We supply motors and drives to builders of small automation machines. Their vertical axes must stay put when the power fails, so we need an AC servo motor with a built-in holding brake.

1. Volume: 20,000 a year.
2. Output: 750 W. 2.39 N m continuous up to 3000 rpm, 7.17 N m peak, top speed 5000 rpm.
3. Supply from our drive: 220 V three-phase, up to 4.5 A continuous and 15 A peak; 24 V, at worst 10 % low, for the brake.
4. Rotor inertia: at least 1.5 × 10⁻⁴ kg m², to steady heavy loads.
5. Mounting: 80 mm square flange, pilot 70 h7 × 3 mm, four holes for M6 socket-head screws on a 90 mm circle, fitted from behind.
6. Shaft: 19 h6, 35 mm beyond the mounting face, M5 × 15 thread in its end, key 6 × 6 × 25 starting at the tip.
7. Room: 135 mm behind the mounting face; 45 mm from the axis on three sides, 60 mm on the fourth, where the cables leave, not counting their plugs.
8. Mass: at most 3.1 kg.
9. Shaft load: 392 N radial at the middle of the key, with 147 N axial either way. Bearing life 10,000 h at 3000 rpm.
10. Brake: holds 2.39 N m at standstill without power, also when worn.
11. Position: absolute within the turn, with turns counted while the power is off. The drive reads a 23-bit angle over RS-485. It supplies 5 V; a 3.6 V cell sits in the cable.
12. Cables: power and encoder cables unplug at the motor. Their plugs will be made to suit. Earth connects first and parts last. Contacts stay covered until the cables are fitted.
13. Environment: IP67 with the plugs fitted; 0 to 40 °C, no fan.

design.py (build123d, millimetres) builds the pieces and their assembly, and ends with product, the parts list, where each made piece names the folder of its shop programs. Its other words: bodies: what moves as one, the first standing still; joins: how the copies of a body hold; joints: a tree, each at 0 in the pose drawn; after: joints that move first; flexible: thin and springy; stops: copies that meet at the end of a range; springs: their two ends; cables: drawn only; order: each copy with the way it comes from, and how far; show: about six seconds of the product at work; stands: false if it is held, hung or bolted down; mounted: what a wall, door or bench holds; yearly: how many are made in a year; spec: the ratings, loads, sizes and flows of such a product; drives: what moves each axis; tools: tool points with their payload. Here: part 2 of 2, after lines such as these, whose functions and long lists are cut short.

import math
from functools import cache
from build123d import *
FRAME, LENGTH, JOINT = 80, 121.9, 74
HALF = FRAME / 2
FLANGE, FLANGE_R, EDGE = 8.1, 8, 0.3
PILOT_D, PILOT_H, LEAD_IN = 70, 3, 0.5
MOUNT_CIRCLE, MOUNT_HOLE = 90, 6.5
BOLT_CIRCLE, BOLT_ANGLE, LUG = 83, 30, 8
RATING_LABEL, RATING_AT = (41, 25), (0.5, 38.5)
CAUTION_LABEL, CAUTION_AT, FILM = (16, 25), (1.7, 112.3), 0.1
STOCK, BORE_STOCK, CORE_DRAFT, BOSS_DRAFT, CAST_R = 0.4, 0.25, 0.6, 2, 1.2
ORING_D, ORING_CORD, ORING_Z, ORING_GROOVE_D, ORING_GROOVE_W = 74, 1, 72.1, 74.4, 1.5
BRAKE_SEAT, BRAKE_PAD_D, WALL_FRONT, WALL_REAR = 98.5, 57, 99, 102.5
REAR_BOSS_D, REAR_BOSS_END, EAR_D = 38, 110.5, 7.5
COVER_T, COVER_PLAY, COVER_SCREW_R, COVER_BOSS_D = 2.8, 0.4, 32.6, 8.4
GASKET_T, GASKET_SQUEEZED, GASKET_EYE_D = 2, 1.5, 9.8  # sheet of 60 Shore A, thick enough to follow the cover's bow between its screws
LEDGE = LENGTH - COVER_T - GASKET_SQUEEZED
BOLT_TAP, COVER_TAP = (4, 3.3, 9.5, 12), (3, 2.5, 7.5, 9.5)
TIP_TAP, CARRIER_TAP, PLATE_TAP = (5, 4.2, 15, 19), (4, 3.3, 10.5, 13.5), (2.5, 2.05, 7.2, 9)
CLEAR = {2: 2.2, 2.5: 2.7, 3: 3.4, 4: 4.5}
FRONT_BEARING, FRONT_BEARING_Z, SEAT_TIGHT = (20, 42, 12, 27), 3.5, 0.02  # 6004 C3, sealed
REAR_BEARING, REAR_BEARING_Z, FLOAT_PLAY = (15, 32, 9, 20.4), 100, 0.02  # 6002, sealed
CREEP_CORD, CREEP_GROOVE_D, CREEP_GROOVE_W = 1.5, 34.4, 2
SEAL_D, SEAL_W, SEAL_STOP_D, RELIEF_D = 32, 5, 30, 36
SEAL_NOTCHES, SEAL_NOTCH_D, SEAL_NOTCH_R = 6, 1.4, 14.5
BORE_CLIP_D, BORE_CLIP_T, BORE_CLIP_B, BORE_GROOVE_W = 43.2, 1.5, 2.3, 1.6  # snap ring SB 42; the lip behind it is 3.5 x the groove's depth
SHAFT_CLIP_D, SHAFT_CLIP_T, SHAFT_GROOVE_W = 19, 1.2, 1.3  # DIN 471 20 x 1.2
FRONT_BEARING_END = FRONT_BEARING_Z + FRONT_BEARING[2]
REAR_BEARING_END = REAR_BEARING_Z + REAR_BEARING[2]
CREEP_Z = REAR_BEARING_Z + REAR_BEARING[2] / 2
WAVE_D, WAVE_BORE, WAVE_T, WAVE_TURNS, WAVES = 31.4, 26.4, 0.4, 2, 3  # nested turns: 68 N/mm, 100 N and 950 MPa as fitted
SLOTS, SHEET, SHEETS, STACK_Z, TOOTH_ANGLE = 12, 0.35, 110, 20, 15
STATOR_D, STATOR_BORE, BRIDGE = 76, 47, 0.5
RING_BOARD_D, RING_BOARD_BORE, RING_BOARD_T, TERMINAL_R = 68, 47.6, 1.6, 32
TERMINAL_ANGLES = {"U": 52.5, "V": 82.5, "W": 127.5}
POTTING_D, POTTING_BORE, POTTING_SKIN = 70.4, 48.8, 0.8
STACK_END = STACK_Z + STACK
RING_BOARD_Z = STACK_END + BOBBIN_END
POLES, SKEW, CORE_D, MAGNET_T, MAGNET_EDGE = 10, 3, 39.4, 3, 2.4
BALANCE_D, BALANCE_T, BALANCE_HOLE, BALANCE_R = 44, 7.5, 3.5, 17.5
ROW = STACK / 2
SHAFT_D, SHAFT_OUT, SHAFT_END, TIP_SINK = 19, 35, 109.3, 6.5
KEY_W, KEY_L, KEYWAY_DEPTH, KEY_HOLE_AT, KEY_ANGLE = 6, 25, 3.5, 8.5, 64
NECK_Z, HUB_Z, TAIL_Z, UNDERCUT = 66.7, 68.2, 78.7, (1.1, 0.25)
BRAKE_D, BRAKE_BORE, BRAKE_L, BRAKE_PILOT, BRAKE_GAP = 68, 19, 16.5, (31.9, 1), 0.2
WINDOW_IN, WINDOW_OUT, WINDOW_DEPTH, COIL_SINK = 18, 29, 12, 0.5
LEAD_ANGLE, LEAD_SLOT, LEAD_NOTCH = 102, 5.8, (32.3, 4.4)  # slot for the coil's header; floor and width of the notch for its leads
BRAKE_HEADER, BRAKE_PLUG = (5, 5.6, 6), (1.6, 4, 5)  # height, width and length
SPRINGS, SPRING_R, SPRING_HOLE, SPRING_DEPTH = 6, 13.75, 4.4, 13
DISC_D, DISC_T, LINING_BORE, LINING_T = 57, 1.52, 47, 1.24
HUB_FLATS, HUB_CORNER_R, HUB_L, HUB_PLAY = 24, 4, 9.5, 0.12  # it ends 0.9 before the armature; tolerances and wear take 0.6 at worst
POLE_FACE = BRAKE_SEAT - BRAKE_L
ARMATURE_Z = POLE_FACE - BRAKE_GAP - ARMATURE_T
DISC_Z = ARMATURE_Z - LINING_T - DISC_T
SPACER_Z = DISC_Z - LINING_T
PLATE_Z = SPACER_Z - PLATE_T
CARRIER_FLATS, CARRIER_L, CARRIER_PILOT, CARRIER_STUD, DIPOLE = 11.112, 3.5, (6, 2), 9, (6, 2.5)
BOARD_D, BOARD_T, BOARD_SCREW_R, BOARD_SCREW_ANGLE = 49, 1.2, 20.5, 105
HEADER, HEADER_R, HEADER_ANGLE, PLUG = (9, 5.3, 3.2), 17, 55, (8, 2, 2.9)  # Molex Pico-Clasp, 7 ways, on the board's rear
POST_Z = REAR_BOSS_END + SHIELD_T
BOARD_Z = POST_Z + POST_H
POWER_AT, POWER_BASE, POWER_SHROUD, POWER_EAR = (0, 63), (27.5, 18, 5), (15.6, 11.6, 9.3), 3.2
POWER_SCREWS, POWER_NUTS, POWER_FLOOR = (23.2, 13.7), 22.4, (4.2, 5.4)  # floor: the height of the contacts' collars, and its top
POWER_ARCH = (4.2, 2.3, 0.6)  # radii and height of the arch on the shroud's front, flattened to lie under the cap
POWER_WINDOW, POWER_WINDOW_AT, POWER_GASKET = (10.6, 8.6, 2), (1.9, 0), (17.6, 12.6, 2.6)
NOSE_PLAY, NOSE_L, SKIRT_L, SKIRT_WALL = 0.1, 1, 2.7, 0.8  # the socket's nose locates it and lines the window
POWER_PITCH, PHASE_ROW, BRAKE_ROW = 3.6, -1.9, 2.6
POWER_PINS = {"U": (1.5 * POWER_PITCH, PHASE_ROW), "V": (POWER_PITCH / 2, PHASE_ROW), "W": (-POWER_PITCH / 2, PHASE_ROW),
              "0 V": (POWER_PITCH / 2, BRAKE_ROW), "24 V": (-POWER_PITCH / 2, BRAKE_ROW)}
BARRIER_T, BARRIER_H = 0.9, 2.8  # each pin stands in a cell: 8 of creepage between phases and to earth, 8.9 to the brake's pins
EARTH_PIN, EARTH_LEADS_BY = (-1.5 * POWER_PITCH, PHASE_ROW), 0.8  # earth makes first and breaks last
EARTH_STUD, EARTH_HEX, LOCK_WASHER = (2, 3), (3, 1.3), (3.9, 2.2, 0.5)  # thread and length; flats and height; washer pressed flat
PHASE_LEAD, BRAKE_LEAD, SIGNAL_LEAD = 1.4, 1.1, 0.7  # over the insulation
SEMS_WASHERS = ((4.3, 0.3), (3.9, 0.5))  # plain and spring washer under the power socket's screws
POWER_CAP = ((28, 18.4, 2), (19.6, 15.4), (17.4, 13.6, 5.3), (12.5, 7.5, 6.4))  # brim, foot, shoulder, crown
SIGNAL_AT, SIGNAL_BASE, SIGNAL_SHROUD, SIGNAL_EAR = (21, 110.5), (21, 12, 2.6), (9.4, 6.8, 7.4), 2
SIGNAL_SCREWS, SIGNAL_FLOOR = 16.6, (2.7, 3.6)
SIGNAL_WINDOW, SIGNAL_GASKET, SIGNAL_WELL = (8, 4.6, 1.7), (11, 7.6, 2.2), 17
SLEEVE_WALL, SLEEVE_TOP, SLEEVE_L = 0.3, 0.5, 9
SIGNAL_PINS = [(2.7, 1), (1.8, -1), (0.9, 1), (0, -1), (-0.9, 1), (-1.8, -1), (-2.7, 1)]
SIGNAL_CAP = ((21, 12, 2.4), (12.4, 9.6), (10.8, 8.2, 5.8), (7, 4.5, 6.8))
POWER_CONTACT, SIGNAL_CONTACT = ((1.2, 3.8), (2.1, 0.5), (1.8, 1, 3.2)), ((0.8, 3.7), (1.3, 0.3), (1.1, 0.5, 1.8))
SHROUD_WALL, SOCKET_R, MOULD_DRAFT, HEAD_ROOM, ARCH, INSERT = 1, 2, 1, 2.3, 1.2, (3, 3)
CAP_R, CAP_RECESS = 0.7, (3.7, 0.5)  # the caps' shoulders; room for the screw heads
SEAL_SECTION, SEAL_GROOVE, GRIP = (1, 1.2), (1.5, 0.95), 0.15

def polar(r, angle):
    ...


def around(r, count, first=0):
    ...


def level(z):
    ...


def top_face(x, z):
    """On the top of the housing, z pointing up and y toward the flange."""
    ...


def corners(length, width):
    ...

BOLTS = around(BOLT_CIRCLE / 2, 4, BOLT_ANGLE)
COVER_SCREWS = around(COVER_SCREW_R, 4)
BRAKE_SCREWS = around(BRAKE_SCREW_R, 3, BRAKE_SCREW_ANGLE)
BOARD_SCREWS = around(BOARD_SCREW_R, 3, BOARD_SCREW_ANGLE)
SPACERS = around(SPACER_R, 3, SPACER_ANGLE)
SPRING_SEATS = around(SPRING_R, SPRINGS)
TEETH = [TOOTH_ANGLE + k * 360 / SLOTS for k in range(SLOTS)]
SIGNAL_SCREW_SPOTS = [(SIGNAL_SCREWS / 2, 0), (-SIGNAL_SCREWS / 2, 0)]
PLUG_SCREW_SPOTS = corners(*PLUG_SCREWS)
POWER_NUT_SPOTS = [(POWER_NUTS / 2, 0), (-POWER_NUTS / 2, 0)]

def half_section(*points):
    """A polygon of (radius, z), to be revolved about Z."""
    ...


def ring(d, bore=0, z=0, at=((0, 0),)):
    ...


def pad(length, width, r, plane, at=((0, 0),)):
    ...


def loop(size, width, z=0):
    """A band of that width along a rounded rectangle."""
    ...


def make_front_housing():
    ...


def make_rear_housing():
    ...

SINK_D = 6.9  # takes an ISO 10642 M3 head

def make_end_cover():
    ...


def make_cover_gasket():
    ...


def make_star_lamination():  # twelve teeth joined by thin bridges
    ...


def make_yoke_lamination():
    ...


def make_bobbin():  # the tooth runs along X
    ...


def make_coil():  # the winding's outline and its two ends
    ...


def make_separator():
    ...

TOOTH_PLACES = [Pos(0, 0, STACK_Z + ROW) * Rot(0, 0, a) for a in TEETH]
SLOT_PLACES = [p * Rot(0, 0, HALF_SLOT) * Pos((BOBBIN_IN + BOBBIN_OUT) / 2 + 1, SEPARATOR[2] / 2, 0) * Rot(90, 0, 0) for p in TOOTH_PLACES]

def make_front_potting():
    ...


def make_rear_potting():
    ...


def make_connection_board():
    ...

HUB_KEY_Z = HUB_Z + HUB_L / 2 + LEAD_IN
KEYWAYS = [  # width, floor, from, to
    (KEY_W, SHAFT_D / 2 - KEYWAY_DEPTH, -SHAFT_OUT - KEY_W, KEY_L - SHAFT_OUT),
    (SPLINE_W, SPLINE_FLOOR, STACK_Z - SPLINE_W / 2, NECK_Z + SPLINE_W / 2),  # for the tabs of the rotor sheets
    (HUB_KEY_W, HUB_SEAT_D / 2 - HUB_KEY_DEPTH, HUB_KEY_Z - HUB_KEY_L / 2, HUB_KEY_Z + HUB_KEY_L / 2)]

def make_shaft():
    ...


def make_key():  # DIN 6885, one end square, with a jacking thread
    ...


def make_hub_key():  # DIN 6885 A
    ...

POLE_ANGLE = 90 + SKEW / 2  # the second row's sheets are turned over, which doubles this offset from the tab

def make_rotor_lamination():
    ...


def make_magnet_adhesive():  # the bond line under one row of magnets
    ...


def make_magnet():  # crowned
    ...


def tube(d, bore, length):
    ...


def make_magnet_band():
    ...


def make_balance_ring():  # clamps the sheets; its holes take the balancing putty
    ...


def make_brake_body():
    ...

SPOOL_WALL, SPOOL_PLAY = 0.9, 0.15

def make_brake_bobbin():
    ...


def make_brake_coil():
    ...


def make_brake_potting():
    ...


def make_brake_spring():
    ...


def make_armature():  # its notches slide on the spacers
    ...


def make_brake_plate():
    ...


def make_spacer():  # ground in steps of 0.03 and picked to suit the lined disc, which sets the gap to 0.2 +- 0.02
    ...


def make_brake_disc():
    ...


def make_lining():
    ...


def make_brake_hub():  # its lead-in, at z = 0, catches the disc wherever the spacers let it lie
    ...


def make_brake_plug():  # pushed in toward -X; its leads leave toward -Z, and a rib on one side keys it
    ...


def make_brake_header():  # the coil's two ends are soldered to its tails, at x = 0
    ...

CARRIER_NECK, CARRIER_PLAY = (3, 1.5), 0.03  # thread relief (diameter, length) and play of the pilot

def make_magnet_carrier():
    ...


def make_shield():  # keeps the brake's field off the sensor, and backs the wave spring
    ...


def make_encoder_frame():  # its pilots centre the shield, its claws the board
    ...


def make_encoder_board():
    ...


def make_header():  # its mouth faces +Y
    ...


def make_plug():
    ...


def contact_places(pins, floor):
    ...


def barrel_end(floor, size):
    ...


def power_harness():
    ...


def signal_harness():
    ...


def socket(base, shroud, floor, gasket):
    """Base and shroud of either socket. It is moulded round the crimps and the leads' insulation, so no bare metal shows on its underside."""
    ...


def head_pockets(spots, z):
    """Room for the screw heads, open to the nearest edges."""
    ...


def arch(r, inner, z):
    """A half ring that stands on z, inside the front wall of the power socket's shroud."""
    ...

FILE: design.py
def make_power_socket():
    screws, between_rows = corners(*POWER_SCREWS), (PHASE_ROW + BRAKE_ROW) / 2
    length, width, r = POWER_WINDOW
    nose = lambda inset, z: pad(length - 2 * inset, width - 2 * inset, r - inset, level(z), [POWER_WINDOW_AT])
    with BuildPart() as part:
        add(socket(POWER_BASE, POWER_SHROUD, POWER_FLOOR, POWER_GASKET))
        extrude(head_pockets(screws, POWER_EAR), POWER_BASE[2], taper=-MOULD_DRAFT, mode=Mode.SUBTRACT)
        extrude(ring(CLEAR[2], at=screws), POWER_EAR, mode=Mode.SUBTRACT)
        extrude(ring(INSERT[0], z=POWER_BASE[2], at=POWER_NUT_SPOTS), -INSERT[1], mode=Mode.SUBTRACT)
        extrude(arch(*POWER_ARCH[:2], POWER_BASE[2]), SHROUD_WALL / 2 + POWER_ARCH[2])
        with BuildSketch(level(POWER_FLOOR[1])):  # barriers between the pins; they also key the plug
            with Locations((0, between_rows)):
                Rectangle(POWER_SHROUD[0] - SHROUD_WALL, BARRIER_T)
                with Locations((-POWER_PITCH, 0), (POWER_PITCH, 0)):
                    Rectangle(BARRIER_T, (POWER_SHROUD[1] - SHROUD_WALL) / 2 + between_rows, align=(Align.CENTER, Align.MAX))
            Rectangle(BARRIER_T, POWER_SHROUD[1] - SHROUD_WALL)
        extrude(amount=BARRIER_H, taper=MOULD_DRAFT)
        extrude(nose(NOSE_PLAY / 2, 0), -SKIRT_L)
        extrude(nose(NOSE_PLAY / 2 + SKIRT_WALL, -NOSE_L), NOSE_L - SKIRT_L, mode=Mode.SUBTRACT)
        slot = pad(length - 2.4, 1.2, 0.5, level(-NOSE_L), [(POWER_WINDOW_AT[0], between_rows)])  # cores the floor out between the rows
        extrude(slot, NOSE_L + POWER_EAR, taper=MOULD_DRAFT, mode=Mode.SUBTRACT)
        for d, height in ((LOCK_WASHER[0] + 0.1, LOCK_WASHER[2] + 0.1), (1.25 * EARTH_HEX[0], LOCK_WASHER[2] + EARTH_HEX[1] + 0.15),
                          (POWER_CONTACT[0][0] + 0.1, POWER_FLOOR[1])):  # it slides over the earth contact, and keeps it from unscrewing
            extrude(ring(d, at=[EARTH_PIN]), height, mode=Mode.SUBTRACT)
        add(power_harness(), mode=Mode.SUBTRACT)
    return part.part


def make_encoder_socket():
    with BuildPart() as part:
        add(socket(SIGNAL_BASE, SIGNAL_SHROUD, SIGNAL_FLOOR, SIGNAL_GASKET))
        extrude(head_pockets(SIGNAL_SCREW_SPOTS, SIGNAL_EAR), SIGNAL_BASE[2] - SIGNAL_EAR, mode=Mode.SUBTRACT)
        extrude(ring(CLEAR[2], at=SIGNAL_SCREW_SPOTS + PLUG_SCREW_SPOTS), SIGNAL_BASE[2], mode=Mode.SUBTRACT)
        keys = [(side * (SIGNAL_SHROUD[0] / 2 - 1.2), 1.2 - SIGNAL_SHROUD[1] / 2) for side in (-1, 1)]  # the plug's insert goes in one way only
        extrude(ring(1.5, z=SIGNAL_FLOOR[1], at=keys), SIGNAL_SHROUD[2] - SIGNAL_FLOOR[1] - LEAD_IN, taper=MOULD_DRAFT)
        add(signal_harness(), mode=Mode.SUBTRACT)
    return part.part


def pin_profile(d, start, tip):
    return [(d / 2, start), (d / 2, tip - d / 2), (d / 4, tip), (0, tip)]


def contact_profile(size):
    """A crimp barrel, a collar about z = 0 that anchors it in the floor, and a pin."""
    (pin, length), (collar, height), (barrel, bore, tail) = size
    h, floor = height / 2, -height / 2 - EDGE
    return [(0, floor), (bore / 2, floor), (bore / 2, -h - tail), (barrel / 2, -h - tail), (barrel / 2, -h), (collar / 2, -h), (collar / 2, h), *pin_profile(pin, h, h + length)]


def contact(size):  # drawn before it is crimped
    with BuildPart() as part:
        revolve(half_section(*contact_profile(size)), Axis.Z)
    return part.part


def make_power_contact():
    return contact(POWER_CONTACT)


def make_signal_contact():
    return contact(SIGNAL_CONTACT)


EARTH_TIP = POWER_FLOOR[0] + POWER_CONTACT[1][1] / 2 + POWER_CONTACT[0][1] + EARTH_LEADS_BY - LOCK_WASHER[2]


def make_earth_contact():  # screwed into the housing on a lock washer, so that earth has no lead or solder joint
    r, length = EARTH_STUD[0] / 2, EARTH_STUD[1]
    with BuildPart() as part:
        revolve(half_section((0, -length), (r - EDGE, -length), (r, EDGE - length), (r, 0), *pin_profile(POWER_CONTACT[0][0], 0, EARTH_TIP)), Axis.Z)
        with BuildSketch():
            RegularPolygon(EARTH_HEX[0] / 2, 6, major_radius=False)
        extrude(amount=EARTH_HEX[1])
    return part.part


def socket_gasket(size):
    with BuildPart() as part:
        extrude(loop(size, SEAL_SECTION[0]), SEAL_SECTION[1])
    return part.part


def make_power_gasket():
    return socket_gasket(POWER_GASKET)


def make_encoder_gasket():
    return socket_gasket(SIGNAL_GASKET)


def cap(size, shroud, base):
    brim, foot, shoulder, crown = size
    with BuildPart() as part:
        extrude(pad(*brim[:2], SOCKET_R - 0.5, Plane.XY), brim[2], taper=MOULD_DRAFT)
        fillet(part.edges().group_by(Axis.Z)[-1], 0.4)
        loft([pad(*foot, 1.8, level(brim[2])), pad(*shoulder[:2], 1.4, level(shoulder[2])), pad(*crown[:2], 0.8, level(crown[2]))], ruled=True)
        fillet(part.edges().filter_by_position(Axis.Z, shoulder[2] - 0.01, shoulder[2] + 0.01), CAP_R)
        extrude(pad(shroud[0] - 2 * GRIP, shroud[1] - 2 * GRIP, 1.7, Plane.XY), shroud[2] - base[2] + 0.1, taper=MOULD_DRAFT, mode=Mode.SUBTRACT)
    return part.part


def make_power_cap():
    with BuildPart() as part:
        add(cap(POWER_CAP, POWER_SHROUD, POWER_BASE))
        extrude(ring(CAP_RECESS[0], at=corners(*POWER_SCREWS)), CAP_RECESS[1], taper=MOULD_DRAFT, mode=Mode.SUBTRACT)
        relief = pad(2 * (POWER_ARCH[0] + EDGE), 2 * (POWER_ARCH[2] + 0.1), EDGE, Plane.XY, [(0, POWER_SHROUD[1] / 2)])
        extrude(relief, POWER_SHROUD[2] - POWER_BASE[2] + 0.1, taper=MOULD_DRAFT, mode=Mode.SUBTRACT)
    return part.part


def make_encoder_cap():
    with BuildPart() as part:
        add(cap(SIGNAL_CAP, SIGNAL_SHROUD, SIGNAL_BASE))
        extrude(head_pockets(SIGNAL_SCREW_SPOTS, 0), ARCH, mode=Mode.SUBTRACT)
    return part.part


# Bought parts

def make_inner_ring(size):
    bore, _, width, d = size
    with BuildPart() as part:
        extrude(ring(d, bore), width)
        chamfer(part.edges().filter_by(GeomType.CIRCLE).group_by(SortBy.RADIUS)[0], EDGE)
    return part.part


def make_outer_ring(size):  # one solid with its balls and seals
    _, d, width, inner = size
    with BuildPart() as part:
        extrude(ring(d, inner + 2 * EDGE), width)
        chamfer(part.edges().filter_by(GeomType.CIRCLE).group_by(SortBy.RADIUS)[-1], EDGE)
    return part.part


def circlip(outside, inside, thickness, lug_r, lug_d):
    with BuildPart() as part:
        with BuildSketch():
            add(ring(outside, inside))
            with Locations(*[(side * (lug_d / 2 + 1), math.sqrt(lug_r ** 2 - (lug_d / 2 + 1) ** 2)) for side in (-1, 1)]):
                Circle(lug_d / 2)
                Circle(lug_d / 4, mode=Mode.SUBTRACT)
            Rectangle(2.4, outside, align=(Align.CENTER, Align.MIN), mode=Mode.SUBTRACT)
        extrude(amount=thickness)
    return part.part


def make_bore_circlip():
    with BuildPart() as part:
        with BuildSketch():
            add(ring(BORE_CLIP_D, BORE_CLIP_D - 2 * BORE_CLIP_B))
            Rectangle(6, BORE_CLIP_D, align=(Align.CENTER, Align.MIN), mode=Mode.SUBTRACT)
        extrude(amount=BORE_CLIP_T)
    return part.part


def make_wave_spring():  # as it is fitted, its nested turns as one
    thickness = WAVE_TURNS * WAVE_T
    rise = (REAR_BOSS_END - REAR_BEARING_END - thickness) / 2
    with BuildPart() as part:
        for start in (0, 180):
            sections = []
            for angle in range(start, start + 181, 10):
                middle = (*polar((WAVE_D + WAVE_BORE) / 4, angle), thickness / 2 + rise * (1 - math.cos(math.radians(WAVES * angle))))
                with BuildSketch(Plane(middle, x_dir=(*polar(1, angle), 0), z_dir=(*polar(1, angle + 90), 0)), mode=Mode.PRIVATE) as cut:
                    Rectangle((WAVE_D - WAVE_BORE) / 2, thickness)
                sections.append(cut.sketch)
            loft(sections)
    return part.part


def make_shaft_seal():  # DIN 3760 AS, with a dust lip
    r, lip = SEAL_D / 2 + 0.1, FRONT_BEARING[0] / 2 - 0.1
    with BuildPart() as part:
        revolve(half_section(
            (r - EDGE, 0), (r, EDGE), (r, SEAL_W - LEAD_IN), (r - EDGE, SEAL_W), (r - 1.5, SEAL_W), (r - 1.5, 2.2), (lip + 2.2, 2.2), (lip + 2.2, SEAL_W - LEAD_IN),
            (lip + 0.8, SEAL_W - LEAD_IN), (lip, 3.6), (lip, 3.3), (lip + 0.9, 1.9), (lip, 1.1), (lip, 0.7), (lip + 1.5, 0.8), (lip + 1.9, 0.2), (lip + 2.8, 0.2),
            (lip + 3.2, 0.9), (r - 1.7, 0.9), (r - 1.4, 0)), Axis.Z)
        extrude(ring(SEAL_NOTCH_D, at=around(SEAL_NOTCH_R, SEAL_NOTCHES)), 0.8, mode=Mode.SUBTRACT)
    return part.part


def o_ring(bore, cord):
    with BuildPart() as part:
        Torus((bore + cord) / 2, cord / 2)
    return part.part


def make_lead_sleeve():  # lines the well of the encoder leads
    length, width, r = SIGNAL_WINDOW
    with BuildPart() as part:
        extrude(pad(length, width, r, Plane.XY), -SLEEVE_TOP - SLEEVE_L, taper=BOSS_DRAFT)
        extrude(pad(length - 2 * SLEEVE_WALL, width - 2 * SLEEVE_WALL, r - SLEEVE_WALL, Plane.XY), -SLEEVE_TOP - SLEEVE_L, taper=BOSS_DRAFT, mode=Mode.SUBTRACT)
        split(bisect_by=level(-SLEEVE_TOP), keep=Keep.BOTTOM)
    return part.part


def make_insert():
    with BuildPart() as part:
        extrude(ring(INSERT[0], 2), -INSERT[1])
    return part.part


def make_label(size):
    with BuildPart() as part:
        extrude(pad(*size, 1, Plane.XY), FILM)
    return part.part


def screw(d, length, head, socket_flats=0):
    """head: its half section from the shank outward and up. Without a hexagon socket it has a cross recess."""
    top = head[-1][1]
    with BuildPart() as part:
        revolve(half_section((0, -length), (0.39 * d, -length), (d / 2, 0.11 * d - length), *head, (0, top)), Axis.Z)
        with BuildSketch(level(top)):
            if socket_flats:
                RegularPolygon(socket_flats / 2, 6, major_radius=False)
            else:
                Rectangle(d, d / 4)
                Rectangle(d / 4, d)
        extrude(amount=-0.45 * d, mode=Mode.SUBTRACT)
    return part.part


def cap_screw(length):  # ISO 4762 M4
    return screw(4, length, [(2, 0), (3.5, 0), (3.5, 3.6), (3.15, 4)], 3)


def button_screw(length):  # ISO 7380 M2.5
    return screw(2.5, length, [(1.25, 0), (2.35, 0), (2.35, 0.2), (1.85, 0.9), (0.95, 1.4)], 1.5)


def sunk_screw(length):  # ISO 10642 M3
    return screw(3, length, [(1.5, -1.86), (3.36, 0)], 2)


def pan_screw(d, length):  # ISO 7045
    return screw(d, length, [(d / 2, 0), (d, 0), (d, 0.4 * d), (0.88 * d, 0.65 * d), (0.6 * d, 0.82 * d)])


SEMS_L, SEMS_STACK = 7, sum(t for _, t in SEMS_WASHERS)


def make_sems_screw():  # JIS B 1188 M2, with its captive washers; z = 0 under the plain one
    (plain, t), (spring, _) = SEMS_WASHERS
    z = SEMS_STACK
    washers = [(1, 0), (plain / 2, 0), (plain / 2, t), (spring / 2, t), (spring / 2, z - 0.1), (1.5, z - 0.1), (1.5, z)]
    return screw(2, SEMS_L - z, [*washers, (1.75, z), (1.75, z + 0.7), (1.5, z + 1.1), (1, z + 1.3)])


# Places
MOTOR = Plane((0, 0, HALF), x_dir=(-1, 0, 0), z_dir=(0, 1, 0)).location
ROTOR = MOTOR * Rot(0, 0, KEY_ANGLE)
OVER = Rot(180, 0, 0)
POWER, SIGNAL = MOTOR * top_face(*POWER_AT).location, MOTOR * top_face(*SIGNAL_AT).location
BOARD = MOTOR * Pos(0, 0, BOARD_Z + BOARD_T) * OVER
HEADER_PLACE = MOTOR * Rot(0, 0, HEADER_ANGLE - 90) * Pos(0, HEADER_R, BOARD_Z + BOARD_T)
BRAKE_HEADER_R = WINDOW_OUT - SPOOL_PLAY
BRAKE_HEADER_PLACE = MOTOR * Rot(0, 0, LEAD_ANGLE) * Pos(BRAKE_HEADER_R, 0, POLE_FACE + WINDOW_DEPTH)
SIDE = Rot(0, -90, 0)

if __name__ == "__main__":
    star, yoke, sheet, magnet = make_star_lamination(), make_yoke_lamination(), make_rotor_lamination(), make_magnet()
    adhesive, spring, spacer, lining, insert = make_magnet_adhesive(), make_brake_spring(), make_spacer(), make_lining(), make_insert()
    power_contact, signal_contact = make_power_contact(), make_signal_contact()
    bolt, brake_screw, plate_screw, cover_screw = cap_screw(16), cap_screw(8), button_screw(16), sunk_screw(10)
    board_screw, power_screw, signal_screw = pan_screw(2.5, 12), make_sems_screw(), pan_screw(2, 5)
    assembly = Compound(children=[
        MOTOR * make_front_housing(),  # Front housing-1
        MOTOR * make_rear_housing(),  # Rear housing-1
        *[MOTOR * Pos(*p, JOINT + LUG) * bolt for p in BOLTS],  # Housing bolt
        MOTOR * Pos(0, 0, ORING_Z) * o_ring(ORING_D, ORING_CORD),  # O-ring-1
        MOTOR * Pos(0, 0, LEDGE + (GASKET_SQUEEZED - GASKET_T) / 2) * make_cover_gasket(),  # Cover gasket-1
        MOTOR * Pos(0, 0, LENGTH - COVER_T) * make_end_cover(),  # End cover-1
        *[MOTOR * Pos(*p, LENGTH - SINK_D / 2 + 3.36) * cover_screw for p in COVER_SCREWS],  # Cover screw
        MOTOR * Pos(0, 0, -PILOT_H) * make_shaft_seal(),  # Shaft seal-1
        MOTOR * Pos(0, 0, FRONT_BEARING_Z) * make_outer_ring(FRONT_BEARING),  # Front bearing outer ring-1
        ROTOR * Pos(0, 0, FRONT_BEARING_Z) * make_inner_ring(FRONT_BEARING),  # Front bearing inner ring-1
        MOTOR * Pos(0, 0, FRONT_BEARING_END) * make_bore_circlip(),  # Bore circlip-1
        ROTOR * Pos(0, 0, FRONT_BEARING_Z - SHAFT_CLIP_T) * circlip(23.6, SHAFT_CLIP_D, SHAFT_CLIP_T, 11.6, 3.8),  # Shaft circlip-1
        MOTOR * Pos(0, 0, REAR_BEARING_Z) * make_outer_ring(REAR_BEARING),  # Rear bearing outer ring-1
        ROTOR * Pos(0, 0, REAR_BEARING_Z) * make_inner_ring(REAR_BEARING),  # Rear bearing inner ring-1
        MOTOR * Pos(0, 0, CREEP_Z) * o_ring(REAR_BEARING[1], CREEP_CORD),  # Bearing O-ring-1
        MOTOR * Pos(0, 0, REAR_BEARING_END) * make_wave_spring(),  # Wave spring-1
        *[MOTOR * Pos(0, 0, STACK_Z + k * SHEET) * Rot(0, 0, TOOTH_ANGLE) * star for k in range(SHEETS)],  # Star lamination
        *[MOTOR * Pos(0, 0, STACK_Z + k * SHEET) * Rot(0, 0, TOOTH_ANGLE) * yoke for k in range(SHEETS)],  # Yoke lamination
        *[MOTOR * place * make_bobbin() for place in TOOTH_PLACES],  # Bobbin
        *[MOTOR * place * make_coil() for place in TOOTH_PLACES],  # Coil
        *[MOTOR * place * make_separator() for place in SLOT_PLACES],  # Separator
        MOTOR * make_front_potting(),  # Front potting-1
        MOTOR * make_rear_potting(),  # Rear potting-1
        MOTOR * Pos(0, 0, RING_BOARD_Z) * make_connection_board(),  # Connection board-1
        ROTOR * make_shaft(),  # Shaft-1
        ROTOR * Pos(0, KEYWAYS[0][1], -SHAFT_OUT) * make_key(),  # Key-1
        *[ROTOR * Pos(0, 0, STACK_Z + k * SHEET) * sheet for k in range(SHEETS // 2)],  # Rotor lamination
        *[ROTOR * Pos(0, 0, STACK_Z + ROW + (k + 1) * SHEET) * Rot(0, 180, 0) * sheet for k in range(SHEETS // 2)],  # Rotor lamination
        *[ROTOR * Pos(0, 0, STACK_Z + (row + 0.5) * ROW) * Rot(0, 0, POLE_ANGLE - row * SKEW + k * 360 / POLES) * magnet for row in (0, 1) for k in range(POLES)],  # Magnet
        *[ROTOR * Pos(0, 0, STACK_Z + row * ROW) * Rot(0, 0, -row * SKEW) * adhesive for row in (0, 1)],  # Magnet adhesive
        ROTOR * Pos(0, 0, STACK_Z) * make_magnet_band(),  # Magnet band-1
        ROTOR * Pos(0, 0, STACK_END) * make_balance_ring(),  # Balance ring-1
        ROTOR * Pos(BALANCE_R, 0, STACK_END) * tube(BALANCE_HOLE, 0, BALANCE_T),  # Balance putty-1
        ROTOR * Pos(0, KEYWAYS[2][1], HUB_KEY_Z) * make_hub_key(),  # Hub key-1
        ROTOR * Pos(0, 0, HUB_Z + HUB_L) * Rot(0, 180, 0) * make_brake_hub(),  # Brake hub-1
        ROTOR * Pos(0, 0, DISC_Z) * make_brake_disc(),  # Brake disc-1
        *[ROTOR * Pos(0, 0, z) * lining for z in (SPACER_Z, DISC_Z + DISC_T)],  # Lining
        MOTOR * Pos(0, 0, POLE_FACE) * make_brake_body(),  # Brake body-1
        MOTOR * Pos(0, 0, POLE_FACE + COIL_SINK) * make_brake_bobbin(),  # Brake bobbin-1
        MOTOR * Pos(0, 0, POLE_FACE + COIL_SINK) * make_brake_coil(),  # Brake coil-1
        MOTOR * Pos(0, 0, POLE_FACE + COIL_SINK) * OVER * make_brake_potting(),  # Brake potting-1
        *[MOTOR * Pos(*p, POLE_FACE - BRAKE_GAP) * spring for p in SPRING_SEATS],  # Brake spring
        MOTOR * Pos(0, 0, ARMATURE_Z) * make_armature(),  # Armature-1
        *[MOTOR * Pos(*p, SPACER_Z) * spacer for p in SPACERS],  # Spacer
        MOTOR * Pos(0, 0, PLATE_Z) * make_brake_plate(),  # Brake plate-1
        *[MOTOR * Pos(*p, PLATE_Z) * OVER * plate_screw for p in SPACERS],  # Plate screw
        *[MOTOR * Pos(*p, WALL_REAR) * brake_screw for p in BRAKE_SCREWS],  # Brake screw
        BRAKE_HEADER_PLACE * make_brake_header(),  # Brake header-1
        BRAKE_HEADER_PLACE * make_brake_plug(),  # Brake plug-1
        POWER * Pos(*EARTH_PIN) * tube(*LOCK_WASHER),  # Earth washer-1
        POWER * Pos(*EARTH_PIN, LOCK_WASHER[2]) * make_earth_contact(),  # Earth contact-1
        ROTOR * Pos(0, 0, SHAFT_END) * make_magnet_carrier(),  # Magnet carrier-1
        ROTOR * Pos(0, 0, SHAFT_END + CARRIER_L - DIPOLE[1]) * tube(DIPOLE[0], 0, DIPOLE[1]),  # Encoder magnet-1
        MOTOR * Pos(0, 0, REAR_BOSS_END) * make_shield(),  # Shield-1
        MOTOR * Pos(0, 0, POST_Z) * make_encoder_frame(),  # Encoder frame-1
        BOARD * make_encoder_board(),  # Encoder board-1
        HEADER_PLACE * make_header(),  # Encoder header-1
        HEADER_PLACE * make_plug(),  # Encoder plug-1
        *[MOTOR * Pos(*p, BOARD_Z + BOARD_T) * board_screw for p in BOARD_SCREWS],  # Board screw
        POWER * make_power_socket(),  # Power socket-1
        POWER * Pos(0, 0, SEAL_GROOVE[1] - SEAL_SECTION[1]) * make_power_gasket(),  # Power gasket-1
        *[POWER * place * power_contact for place in contact_places(POWER_PINS.values(), POWER_FLOOR)],  # Power contact
        *[POWER * Pos(*p, POWER_BASE[2]) * insert for p in POWER_NUT_SPOTS],  # Plug nut
        *[POWER * Pos(*p, POWER_EAR) * power_screw for p in corners(*POWER_SCREWS)],  # Power socket screw
        POWER * Pos(0, 0, POWER_BASE[2]) * make_power_cap(),  # Power cap-1
        SIGNAL * make_encoder_socket(),  # Encoder socket-1
        SIGNAL * Pos(0, 0, SEAL_GROOVE[1] - SEAL_SECTION[1]) * make_encoder_gasket(),  # Encoder gasket-1
        *[SIGNAL * place * signal_contact for place in contact_places(SIGNAL_PINS, SIGNAL_FLOOR)],  # Signal contact
        SIGNAL * make_lead_sleeve(),  # Lead sleeve-1
        *[SIGNAL * Pos(*p, SIGNAL_EAR) * signal_screw for p in SIGNAL_SCREW_SPOTS],  # Encoder socket screw
        SIGNAL * Pos(0, 0, SIGNAL_BASE[2]) * make_encoder_cap(),  # Encoder cap-1
        MOTOR * Pos(-HALF, *RATING_AT) * SIDE * make_label(RATING_LABEL),  # Rating label-1
        MOTOR * Pos(-HALF, *CAUTION_AT) * SIDE * make_label(CAUTION_LABEL),  # Caution label-1
    ])


# The product

REAR, FRONT, UP, DOWN = [0, 1, 0], [0, -1, 0], [0, 0, 1], [0, 0, -1]


def spot(x, y, z, place=MOTOR):
    return [round(v, 3) for v in (place * Pos(x, y, z)).position]


def way(x, y, z, place=MOTOR):
    return [round(v, 4) for v in ((place * Pos(x, y, z)).position - place.position).normalized()]


def outward(angle, place=MOTOR):
    return way(*polar(1, angle), 0, place)


def copies(name, count):
    return [f"{name}-{k + 1}" for k in range(count)]


def put(names, side=None, travel=0):
    names = [names] if isinstance(names, str) else names
    return {"put": names, "from": side, "travel": travel} if side else {"put": names}


def laid(name, how):
    return {"put": [name], "in_place": how}


def stacked(sheets):
    """A pack, as the die stacks and bonds it."""
    return [put(sheets[0]), *[put(sheet, REAR, 5) for sheet in sheets[1:]]]


def bonded(name):
    return [[a, b, "glue"] for a, b in zip(copies(name, SHEETS), copies(name, SHEETS)[1:])]


def thread(d, start, end, male=False):
    return {"male": male, "d": d, "pitch": {2: 0.4, 2.5: 0.45, 3: 0.5, 4: 0.7, 5: 0.8}[d], "from": list(start), "to": list(end)}


def made(name, material, finish, **more):
    return {name: {"folder": name.lower().replace(" ", "_"), "material": material, "finish": finish, **more}}


def lead(d, colour, points):
    """points: (x, y, z) and the heading there, in motor coordinates."""
    return {"d": d, "finish": f"{colour} plastic", "through": [["frame", spot(*p), way(*heading)] for p, heading in points]}


def circling(r, angle, z, sense, climb=0, spread=0):
    """A point of a lead that runs round the axis."""
    along, out = polar(sense, angle + 90), polar(spread, angle)
    return (*polar(r, angle), z), (along[0] + out[0], along[1] + out[1], climb)


def leaving(at, pin, below):
    """A point of a lead on the line of its contact, and its heading."""
    return (at[0] + pin[0], HALF - below, at[1] - pin[1]), (0, -1, 0)


POWER_CRIMP, SIGNAL_CRIMP = -barrel_end(POWER_FLOOR, POWER_CONTACT), -barrel_end(SIGNAL_FLOOR, SIGNAL_CONTACT)
BESIDE_COILS = (POTTING_D + STATOR_D) / 4  # the middle of the gap between resin and housing
ON_BOARD = RING_BOARD_Z + RING_BOARD_T + PHASE_LEAD / 2

def phase_lead(name, colour, sense):
    """Cut to length, with no slack: out of the skirt, over the rim of the connection board and along it. sense: the way round, 0 for straight in."""
    start, angle = [leaving(POWER_AT, POWER_PINS[name], below) for below in (POWER_CRIMP, NOSE_L)], TERMINAL_ANGLES[name]
    x, _, z = start[0][0]
    bend = ((x, BESIDE_COILS - 0.6, z + 1.3), (-0.15 * sense, -1, 0.9))
    if not sense:
        return lead(PHASE_LEAD, colour, [*start, bend, ((*polar(TERMINAL_R, angle), ON_BOARD + 0.4), (0.7, -1, -0.1))])
    over_rim = math.degrees(math.acos(x / TERMINAL_R)) + sense * 6
    return lead(PHASE_LEAD, colour, [*start, bend, circling(TERMINAL_R, over_rim, ON_BOARD + 1.2, sense, 0.1, -0.8), circling(TERMINAL_R, angle, ON_BOARD, sense, -0.1, 0.2)])


def brake_lead(name, lane):
    """Round the coil ends, clear of lead W, and straight back through the notches of plate and armature. lane: -1 or 1, its side of the plug."""
    start = [leaving(POWER_AT, POWER_PINS[name], below) for below in (POWER_CRIMP, NOSE_L)]
    x, _, z = start[0][0]
    r = BRAKE_HEADER_R + BRAKE_HEADER[0] - BRAKE_PLUG[0] / 2
    angle = LEAD_ANGLE + lane * math.degrees(0.8 / r)
    under_skirt = circling(BESIDE_COILS - 0.3, 90 + math.degrees((1.3 + 0.5 * lane - x) / BESIDE_COILS), z + 0.2 - 0.9 * lane, 1, 0.5 - 0.7 * lane, 0.2 * lane - 0.5)
    return lead(BRAKE_LEAD, "blue", [
        *start, under_skirt, ((*polar(BESIDE_COILS - 0.3, angle), RING_BOARD_Z), (0, -0.1, 1)), ((*polar(r, angle), PLATE_Z), (0, -0.1, 1)),
        ((*polar(r, angle), SPACER_Z), (0, 0, 1)), ((*polar(r, angle), POLE_FACE + WINDOW_DEPTH - BRAKE_HEADER[2]), (0, 0, 1))])


def coil_end(lane):
    """From the winding to a tail of the brake's header."""
    z, angle, r = POLE_FACE + WINDOW_DEPTH - BRAKE_HEADER[2], LEAD_ANGLE + 2 * lane, WINDOW_OUT - 2 * SPOOL_PLAY
    return lead(0.4, "brown", [((*polar(r, angle), z - 3), (*polar(0.5, angle), 1)), ((*polar(r + 0.8, angle), z), (0, 0, 1))])


def signal_lead(k, colour):
    """Down the sleeve, round the rim of the board, into the plug."""
    start = leaving(SIGNAL_AT, SIGNAL_PINS[k], SIGNAL_CRIMP)
    x, _, z = start[0]

    def in_row(r, height, climb):
        (u, v), (du, dv) = polar(r, HEADER_ANGLE), polar(k - 3, HEADER_ANGLE + 90)
        return (u + du, v + dv, height), (*polar(-1, HEADER_ANGLE), climb)

    in_plug = BOARD_Z + BOARD_T + HEADER[2] / 2
    return lead(SIGNAL_LEAD, colour, [start, ((x, HALF - SLEEVE_TOP - SLEEVE_L, z), (0, -1, 0)), in_row(29.6, z + 1.2, 0.6),
                                      in_row(BOARD_D / 2 + 2, in_plug - 1.2, 1), in_row(HEADER_R + HEADER[1] / 2 + PLUG[1], in_plug, 0)])


# The laminations' strip is bought annealed and coated on both sides with insulating bonding varnish, which its thickness includes
SHEET_STEEL = "electrical steel M270-35A"
ROTOR_SHEETS, MAGNETS = copies("Rotor lamination", SHEETS), copies("Magnet", 2 * POLES)
POWER_INSERTS, SIGNAL_CONTACTS = copies("Power contact", len(POWER_PINS)) + copies("Plug nut", 2), copies("Signal contact", len(SIGNAL_PINS))

product = {
    "name": "AC servo motor, 750 W, 80 mm frame, with holding brake",
    "yearly": 20000,
    "stands": False,
    "mounted": ["Front housing-1"],
    "pieces": {
        **made("Front housing", "aluminium A380", "aluminium", threads=[
            *[thread(4, (*p, JOINT), (*p, JOINT - BOLT_TAP[2])) for p in BOLTS],
            *[thread(2, (x, HALF, POWER_AT[1] + y), (x, HALF - 4, POWER_AT[1] + y)) for x, y in corners(*POWER_SCREWS)],
            thread(2, (EARTH_PIN[0], HALF, POWER_AT[1] - EARTH_PIN[1]), (EARTH_PIN[0], HALF - 2.4, POWER_AT[1] - EARTH_PIN[1]))]),
        **made("Rear housing", "aluminium A380", "#2b2c30 paint"),
        **made("End cover", "aluminium A380", "#2b2c30 paint"),
        **made("Cover gasket", "rubber NBR", "black rubber"),
        **made("Star lamination", SHEET_STEEL, "steel"),
        **made("Yoke lamination", SHEET_STEEL, "steel"),
        **made("Bobbin", "PPS-GF40", "#d9cfb4 plastic"),
        **made("Separator", "PET", "white plastic"),
        **made("Connection board", "FR4", "green plastic"),
        **made("Shaft", "steel C45", "steel", threads=[thread(4, (0, 0, SHAFT_END - CARRIER_PILOT[1] - LEAD_IN), (0, 0, SHAFT_END - CARRIER_TAP[2]))]),
        **made("Rotor lamination", SHEET_STEEL, "steel"),
        **made("Balance ring", "sintered steel", "steel"),
        **made("Brake hub", "sintered steel", "blackened steel"),
        **made("Brake disc", "steel DC01", "steel"),
        **made("Lining", "bakelite", "#5a4632 plastic"),
        **made("Brake body", "sintered steel", "blackened steel"),
        **made("Brake bobbin", "PBT-GF30 V0", "#d9cfb4 plastic"),
        **made("Brake spring", "spring steel", "steel"),
        **made("Armature", "mild steel S235", "blackened steel"),
        **made("Brake plate", "mild steel S235", "blackened steel"),
        **made("Spacer", "free-cutting steel 11SMnPb30", "steel"),
        **made("Magnet carrier", "brass C360", "brass", threads=[thread(4, (0, 0, -CARRIER_PILOT[1] - CARRIER_NECK[1]), (0, 0, -CARRIER_STUD), True)]),
        **made("Shield", "steel DC01", "zinc steel"),
        **made("Encoder frame", "PPS-GF40", "black plastic"),
        **made("Encoder board", "FR4", "green plastic"),
        **made("Power socket", "PBT-GF30 V0", "black plastic"),
        **made("Encoder socket", "PBT-GF30 V0", "black plastic"),
        **made("Power contact", "brass C260", "gold"),
        **made("Earth contact", "brass C260", "gold", threads=[thread(2, (0, 0, 0), (0, 0, -EARTH_STUD[1]), True)]),
        **made("Signal contact", "brass C260", "gold"),
        **made("Power gasket", "rubber NBR", "black rubber"),
        **made("Encoder gasket", "rubber NBR", "black rubber"),
        **made("Power cap", "TPE", "black plastic"),
        **made("Encoder cap", "TPE", "black plastic"),
        "Coil": {"bought": "enamelled copper wire 0.71, class F, 48 turns wound on the bobbin", "material": "copper", "finish": "copper", "grams": 18.5},
        "Brake coil": {"bought": "enamelled copper wire 0.265, 1030 turns wound on the bobbin, 24 V 12 W", "material": "copper", "finish": "copper", "grams": 76},
        "Front potting": {"bought": "epoxy casting resin, class F", "material": "resin", "finish": "clear", "grams": 7},
        "Rear potting": {"bought": "epoxy casting resin for the rear coil ends, class F", "material": "resin", "finish": "clear", "grams": 4},
        "Brake potting": {"bought": "epoxy casting resin for the brake coil", "material": "resin", "finish": "black plastic", "grams": 0.7},
        "Magnet": {"bought": "NdFeB arc magnet N48SH 19.2 x 13 x 3, nickel-plated", "material": "steel", "finish": "nickel", "grams": 5},
        "Magnet adhesive": {"bought": "epoxy resin adhesive for magnets", "material": "resin", "finish": "grey plastic", "grams": 0.4},
        "Magnet band": {"bought": "glass-fibre banding tape 0.2", "material": "fabric", "finish": "#d8cf9c plastic", "grams": 2},
        "Balance putty": {"bought": "epoxy balancing putty", "material": "resin", "finish": "blue plastic", "grams": 0.1},
        "Encoder magnet": {"bought": "MAGNET 6x2.5"},  # magnetised across its diameter
        "Front bearing outer ring": {"bought": "BEARING 6004"},
        "Front bearing inner ring": {"bought": "BEARING 6004"},
        "Rear bearing outer ring": {"bought": "BEARING 6002"},
        "Rear bearing inner ring": {"bought": "BEARING 6002"},
        "Bore circlip": {"bought": "circlip, flat-wire snap ring for bores SB 42 x 1.5", "material": "spring steel", "finish": "blackened steel", "grams": 3.3, "flexible": True},
        "Shaft circlip": {"bought": "circlip DIN 471 20 x 1.2", "material": "spring steel", "finish": "blackened steel", "grams": 1.3, "flexible": True},
        "Wave spring": {"bought": "nested wave spring 31.4 x 26.4, 2 turns of 0.4, free height 3, 100 N at 1.5", "material": "spring steel", "finish": "blackened steel", "grams": 1.4, "flexible": True},
        "Shaft seal": {"bought": "rotary shaft seal DIN 3760 AS 20 x 32 x 5 NBR", "material": "rubber NBR", "finish": "black rubber", "grams": 4},
        "O-ring": {"bought": f"ORING {ORING_D}x{ORING_CORD}"},
        "Bearing O-ring": {"bought": f"ORING {REAR_BEARING[1]}x{CREEP_CORD}"},
        "Key": {"bought": "parallel key DIN 6885 6 x 6 x 25 with M3 jacking thread", "material": "steel C45", "finish": "steel", "grams": 6.5},
        "Hub key": {"bought": "parallel key DIN 6885 A 4 x 4 x 8", "material": "steel C45", "finish": "steel", "grams": 0.9},
        "Housing bolt": {"bought": "ISO4762 M4x16"},
        "Brake screw": {"bought": "ISO4762 M4x8"},
        "Plate screw": {"bought": "ISO7380 M2.5x16"},
        "Cover screw": {"bought": "ISO10642 M3x10"},
        "Board screw": {"bought": "ISO7045 M2.5x12"},
        "Power socket screw": {"bought": "pan head screw M2 x 7 with captive spring and plain washers, JIS B 1188", "material": "steel", "finish": "nickel", "grams": 0.3,
                               "threads": [thread(2, (0, 0, 0), (0, 0, SEMS_STACK - SEMS_L), True)]},
        "Encoder socket screw": {"bought": "ISO7045 M2x5"},
        "Plug nut": {"bought": "INSERT M2x3"},
        "Earth washer": {"bought": "spring lock washer M2, 3.9 x 2.2 x 0.5", "material": "spring steel", "finish": "nickel", "grams": 0.03},
        "Brake header": {"bought": "wire-to-board header, 2 ways, 1 A, top entry, keyed, 125 C", "material": "PA6-GF30", "finish": "#e8e0c8 plastic", "grams": 0.2},
        "Brake plug": {"bought": "crimp plug, 2 ways, 1 A, keyed and latched, 125 C", "material": "PA6-GF30", "finish": "white plastic", "grams": 0.05},
        "Encoder header": {"bought": "header Molex Pico-Clasp 202396-0707, 7 ways, keyed, 105 C", "material": "PA6-GF30", "finish": "#e8e0c8 plastic", "grams": 0.2},
        "Encoder plug": {"bought": "plug Molex Pico-Clasp 501330-0700, 7 ways, keyed and latched, 105 C", "material": "PBT-GF30", "finish": "white plastic", "grams": 0.1},
        "Lead sleeve": {"bought": "silicone insulating sleeve 6 x 0.3, 9 long", "material": "silicone", "finish": "white rubber", "grams": 0.06},
        "Rating label": {"bought": "self-adhesive polyester label 41 x 25", "material": "PET", "finish": "#e4e6e8 plastic", "grams": 0.15},
        "Caution label": {"bought": "self-adhesive polyester label 16 x 25", "material": "PET", "finish": "#e4e6e8 plastic", "grams": 0.06},
    },
    "bodies": {
        "frame": ["Front housing-1"],
        "rotor": ["Shaft-1", "Key-1", *ROTOR_SHEETS, *MAGNETS, "Magnet adhesive-1", "Magnet adhesive-2", "Magnet band-1", "Balance ring-1", "Balance putty-1", "Hub key-1", "Brake hub-1",
                  "Front bearing inner ring-1", "Rear bearing inner ring-1", "Shaft circlip-1", "Magnet carrier-1", "Encoder magnet-1",
                  "Brake disc-1", "Lining-1", "Lining-2"],  # the disc also floats 0.1 along its hub when the brake lifts
        "armature": ["Armature-1"],
    },
    "joins": [
        *bonded("Star lamination"), *bonded("Yoke lamination"), *bonded("Rotor lamination"),  # by the sheets' bonding varnish
        ["Star lamination-1", "Yoke lamination-1", "glue"], ["Yoke lamination-1", "Front housing-1", "press"], ["Front bearing outer ring-1", "Front housing-1", "press"],
        *[[f"Coil-{k}", f"Bobbin-{k}", "tie"] for k in range(1, SLOTS + 1)],
        *[[coil, "Connection board-1", "solder"] for coil in copies("Coil", SLOTS)],
        *[[part, resin, "glue"] for resin in ("Front potting-1", "Rear potting-1") for part in copies("Bobbin", SLOTS) + copies("Separator", SLOTS)],
        ["Front potting-1", "Star lamination-1", "glue"], ["Rear potting-1", f"Star lamination-{SHEETS}", "glue"],
        ["Rotor lamination-1", "Shaft-1", "glue"],
        ["Magnet adhesive-1", ROTOR_SHEETS[0], "glue"], ["Magnet adhesive-2", ROTOR_SHEETS[-1], "glue"],
        *[[magnet, f"Magnet adhesive-{k // POLES + 1}", "glue"] for k, magnet in enumerate(MAGNETS)],
        ["Magnet band-1", "Magnet-1", "tie"],  # it is wound over all twenty and cured
        ["Balance putty-1", "Balance ring-1", "glue"],
        # The keys' light drive fit in N9 keyways is drawn without its interference
        *[[part, "Shaft-1", "press"] for part in ("Balance ring-1", "Brake hub-1", "Key-1", "Hub key-1", "Front bearing inner ring-1", "Rear bearing inner ring-1")],
        ["Encoder magnet-1", "Magnet carrier-1", "glue"],
        ["Lining-1", "Brake disc-1", "glue"], ["Lining-2", "Brake disc-1", "glue"],
        ["Brake coil-1", "Brake bobbin-1", "tie"], ["Brake potting-1", "Brake bobbin-1", "glue"], ["Brake potting-1", "Brake body-1", "glue"],
        ["Shaft seal-1", "Front housing-1", "press"],
        ["Encoder header-1", "Encoder board-1", "solder"],
        ["Brake header-1", "Brake body-1", "glue"],  # with the coil's resin
        ["Encoder plug-1", "Encoder header-1", "press"], ["Brake plug-1", "Brake header-1", "press"],  # their contacts and latches aren't drawn
        *[["Power socket-1", part, "overmould"] for part in POWER_INSERTS], *[["Encoder socket-1", pin, "overmould"] for pin in SIGNAL_CONTACTS],
        ["Power cap-1", "Power socket-1", "press"], ["Encoder cap-1", "Encoder socket-1", "press"],
        ["Lead sleeve-1", "Rear housing-1", "glue"],  # with silicone adhesive
        *[[screw, "Front housing-1", "glue"] for screw in copies("Power socket screw", 4)],  # thread sealant closes these four through holes
        ["Magnet carrier-1", "Shaft-1", "glue"],  # thread locker, here and on the screws below
        *[[screw, "Brake body-1", "glue"] for screw in copies("Brake screw", 3) + copies("Plate screw", 3)],
        *[[screw, "Rear housing-1", "glue"] for screw in copies("Board screw", 3)], *[[bolt, "Front housing-1", "glue"] for bolt in copies("Housing bolt", 4)],
        ["Rating label-1", "Front housing-1", "glue"], ["Caution label-1", "Rear housing-1", "glue"],
    ],
    "joints": [
        # The brake coil pulls the armature back and the springs return it; it is switched, and no controlled axis
        {"name": "brake", "type": "slide", "on": "frame", "moves": "armature", "at": spot(0, 0, ARMATURE_Z), "axis": REAR, "range": [0, BRAKE_GAP]},
        {"name": "shaft", "type": "hinge", "on": "frame", "moves": "rotor", "at": spot(0, 0, FRONT_BEARING_Z), "axis": REAR, "after": {"brake": BRAKE_GAP}},
    ],
    "stops": [{"joint": "brake", "at": 0, "between": ["Armature-1", "Lining-2"]}, {"joint": "brake", "at": BRAKE_GAP, "between": ["Armature-1", "Brake body-1"]}],
    "springs": [{"copy": f"Brake spring-{k + 1}", "from": ["armature", spot(*p, POLE_FACE - BRAKE_GAP)], "to": ["frame", spot(*p, POLE_FACE + SPRING_DEPTH)]}
                for k, p in enumerate(SPRING_SEATS)],
    "drives": [{"joint": "shaft", "by": ["Coil-1", "Magnet-1"], "rated": 2.39, "peak": 7.17, "speed": 5000 * 6, "brake": True}],
    "tools": [{"on": "Shaft-1", "at": spot(0, 0, KEY_L / 2 - SHAFT_OUT), "payload_kg": 40}],
    # Rails, all from the separate drive, which has their fuses and overload trip, the stop input, safe torque off and the brake's relay:
    #   220 V, three phases, 4.1 A rated, 13.4 A peak: power socket 1 to 3, leads U, V, W of 0.5 mm2, connection board, coils in star
    #   earth: power socket 4, which is a stud of its own in the bare front housing; spigot and bolts bond the rear housing
    #   24 V, 0.5 A: power socket A and B, two blue leads of 0.25 mm2, brake plug and header, brake coil
    #   5 V, 0.1 A, and 3.6 V from the cell in the cable: encoder socket 2, 3, 6, 7, plug and header, encoder board
    #   RS-485 to the drive's encoder input: encoder socket 4 and 5; screen: encoder socket 1
    # Each socket comes as a harness, its leads crimped and moulded in. All five of the power socket have PTFE insulation for 600 V.
    "cables": [
        phase_lead("U", "black", -1), phase_lead("V", "white", 0), phase_lead("W", "red", 1),
        brake_lead("0 V", 1), brake_lead("24 V", -1), coil_end(1), coil_end(-1),
        *[signal_lead(k, colour) for k, colour in enumerate(("grey", "red", "black", "blue", "yellow", "brown", "white"))],
    ],
    "order": [
        {"group": "star", "steps": stacked(copies("Star lamination", SHEETS))},
        {"group": "yoke", "steps": stacked(copies("Yoke lamination", SHEETS))},
        {"group": "front pack", "steps": stacked(ROTOR_SHEETS[:SHEETS // 2])},
        {"group": "rear pack", "steps": stacked(ROTOR_SHEETS[SHEETS // 2:])},
        *[{"group": f"tooth {k}", "steps": [put(f"Bobbin-{k}"), laid(f"Coil-{k}", "wound")]} for k in range(1, SLOTS + 1)],
        {"group": "stator", "steps": [
            put("@star"), *[put(f"@tooth {k + 1}", outward(a), 12) for k, a in enumerate(TEETH)], put(copies("Separator", SLOTS), REAR, 55),
            put("@yoke", FRONT, 50), put("Connection board-1", REAR, 10), laid("Front potting-1", "poured"), laid("Rear potting-1", "poured")]},
        {"group": "rotor", "steps": [
            put("Shaft-1"), put("@front pack", REAR, 95), put("@rear pack", REAR, 75), put("Balance ring-1", REAR, 55),
            laid("Magnet adhesive-1", "poured"), laid("Magnet adhesive-2", "poured"),
            *[put(magnet, outward(POLE_ANGLE - k // POLES * SKEW + k * 360 / POLES, ROTOR), 10) for k, magnet in enumerate(MAGNETS)],
            laid("Magnet band-1", "wound"), put("Hub key-1", outward(90, ROTOR), 10), put("Brake hub-1", REAR, 45), put("Balance putty-1", REAR, 8)]},
        {"group": "disc", "steps": [put("Brake disc-1"), put("Lining-1", FRONT, 5), put("Lining-2", REAR, 5)]},
        {"group": "brake coil", "steps": [put("Brake bobbin-1"), laid("Brake coil-1", "wound")]},
        {"group": "brake", "steps": [
            put("Brake body-1"), put("@brake coil", FRONT, 15), put("Brake header-1", outward(LEAD_ANGLE), 8), laid("Brake potting-1", "poured"),
            put(copies("Brake spring", SPRINGS), FRONT, 15),
            put(copies("Spacer", 3), FRONT, 10), put("Armature-1", FRONT, 12), put("@disc", FRONT, 10), put("Brake plate-1", FRONT, 10),
            put(copies("Plate screw", 3), FRONT, 20)]},  # a square mandrel centres the disc until the springs clamp it
        {"group": "rotor unit", "steps": [
            put("@rotor"), put("@brake", REAR, 45),  # the shaft is turned until the hub enters the disc
            # The shaft stands on its tip on the anvil, and a sleeve presses on the inner ring only; the bearing then keeps the brake on its hub
            put(["Rear bearing outer ring-1", "Rear bearing inner ring-1"], REAR, 15)]},
        {"group": "rear end", "steps": [put("Rear housing-1"), put("O-ring-1", FRONT, 10), put("Bearing O-ring-1", REAR, 20), put("Lead sleeve-1", UP, 12)]},
        {"group": "carrier", "steps": [put("Magnet carrier-1"), put("Encoder magnet-1", REAR, 6)]},
        {"group": "encoder", "steps": [put("Encoder board-1"), put("Encoder header-1", REAR, 6)]},
        {"group": "power socket", "steps": [  # both sockets are moulded round their inserts, not pushed on
            put(POWER_INSERTS), put("Power socket-1", UP, 10), put("Power gasket-1", DOWN, 5)]},
        {"group": "encoder socket", "steps": [put(SIGNAL_CONTACTS), put("Encoder socket-1", UP, 10), put("Encoder gasket-1", DOWN, 5)]},
        put("Front housing-1"), put("@stator", REAR, 65),  # the housing is warmed to 100 C
        put(["Front bearing outer ring-1", "Front bearing inner ring-1"], REAR, 75), put("Bore circlip-1", REAR, 65),  # once it has cooled to 70 C
        put("Earth washer-1", UP, 5), put("Earth contact-1", UP, 8),
        put("@power socket", UP, 15), put(copies("Power socket screw", 4), UP, 12),  # U, V and W are then soldered to the board, through the open end
        put("@rotor unit", REAR, 115),  # the ram bears on the shaft's rear end, and a sleeve through the seal's bore backs the front inner ring
        put("Shaft circlip-1", FRONT, 42), put("Brake plug-1", outward(LEAD_ANGLE), 8),
        put("@rear end", REAR, 45), put(copies("Housing bolt", 4), REAR, 60), put(copies("Brake screw", 3), REAR, 30),  # these draw the brake onto its seat
        put("Wave spring-1", REAR, 20), put("@carrier", REAR, 28),
        put("Shield-1", REAR, 18), put("Encoder frame-1", REAR, 18), put("@encoder", REAR, 15), put(copies("Board screw", 3), REAR, 22),
        put("@encoder socket", UP, 15), put(copies("Encoder socket screw", 2), UP, 12),  # its crimped leads go down the well and click into the plug
        {"put": ["Encoder plug-1"], "path": [[4 * v for v in outward(HEADER_ANGLE)], [0, 10, 0]]},
        put("Cover gasket-1", REAR, 8), put("End cover-1", REAR, 8), put(copies("Cover screw", 4), REAR, 15),
        put("Shaft seal-1", FRONT, 42), put("Key-1", outward(90, ROTOR), 10),
        put(["Power cap-1", "Encoder cap-1"], UP, 10), put(["Rating label-1", "Caution label-1"], [1, 0, 0], 5),
    ],
    "show": [
        {"move": {"brake": BRAKE_GAP}, "seconds": 0.5}, {"move": {"shaft": 720}, "seconds": 2.2}, {"move": {"shaft": 450}, "seconds": 1},
        {"move": {"shaft": 0}, "seconds": 1.8}, {"move": {"brake": 0}, "seconds": 0.5}],
    "spec": {
        "size": [FRAME, LENGTH + SHAFT_OUT, None], "grams": 2700, "volts": 220, "watts": 750, "ip": 67,  # IP67 with the plugs fitted
        "mates": [["Front housing-1", f"PCD {MOUNT_CIRCLE}"], ["Shaft-1", "M5"]],
        "loads": [{"on": "Shaft-1", "newtons": 392, "way": DOWN, "at": spot(0, 0, KEY_L / 2 - SHAFT_OUT)},
                  {"on": "Shaft-1", "newtons": 147, "way": REAR, "at": spot(0, 0, -SHAFT_OUT)}, {"joint": "shaft", "newton_metres": 7.17}],
    },
}
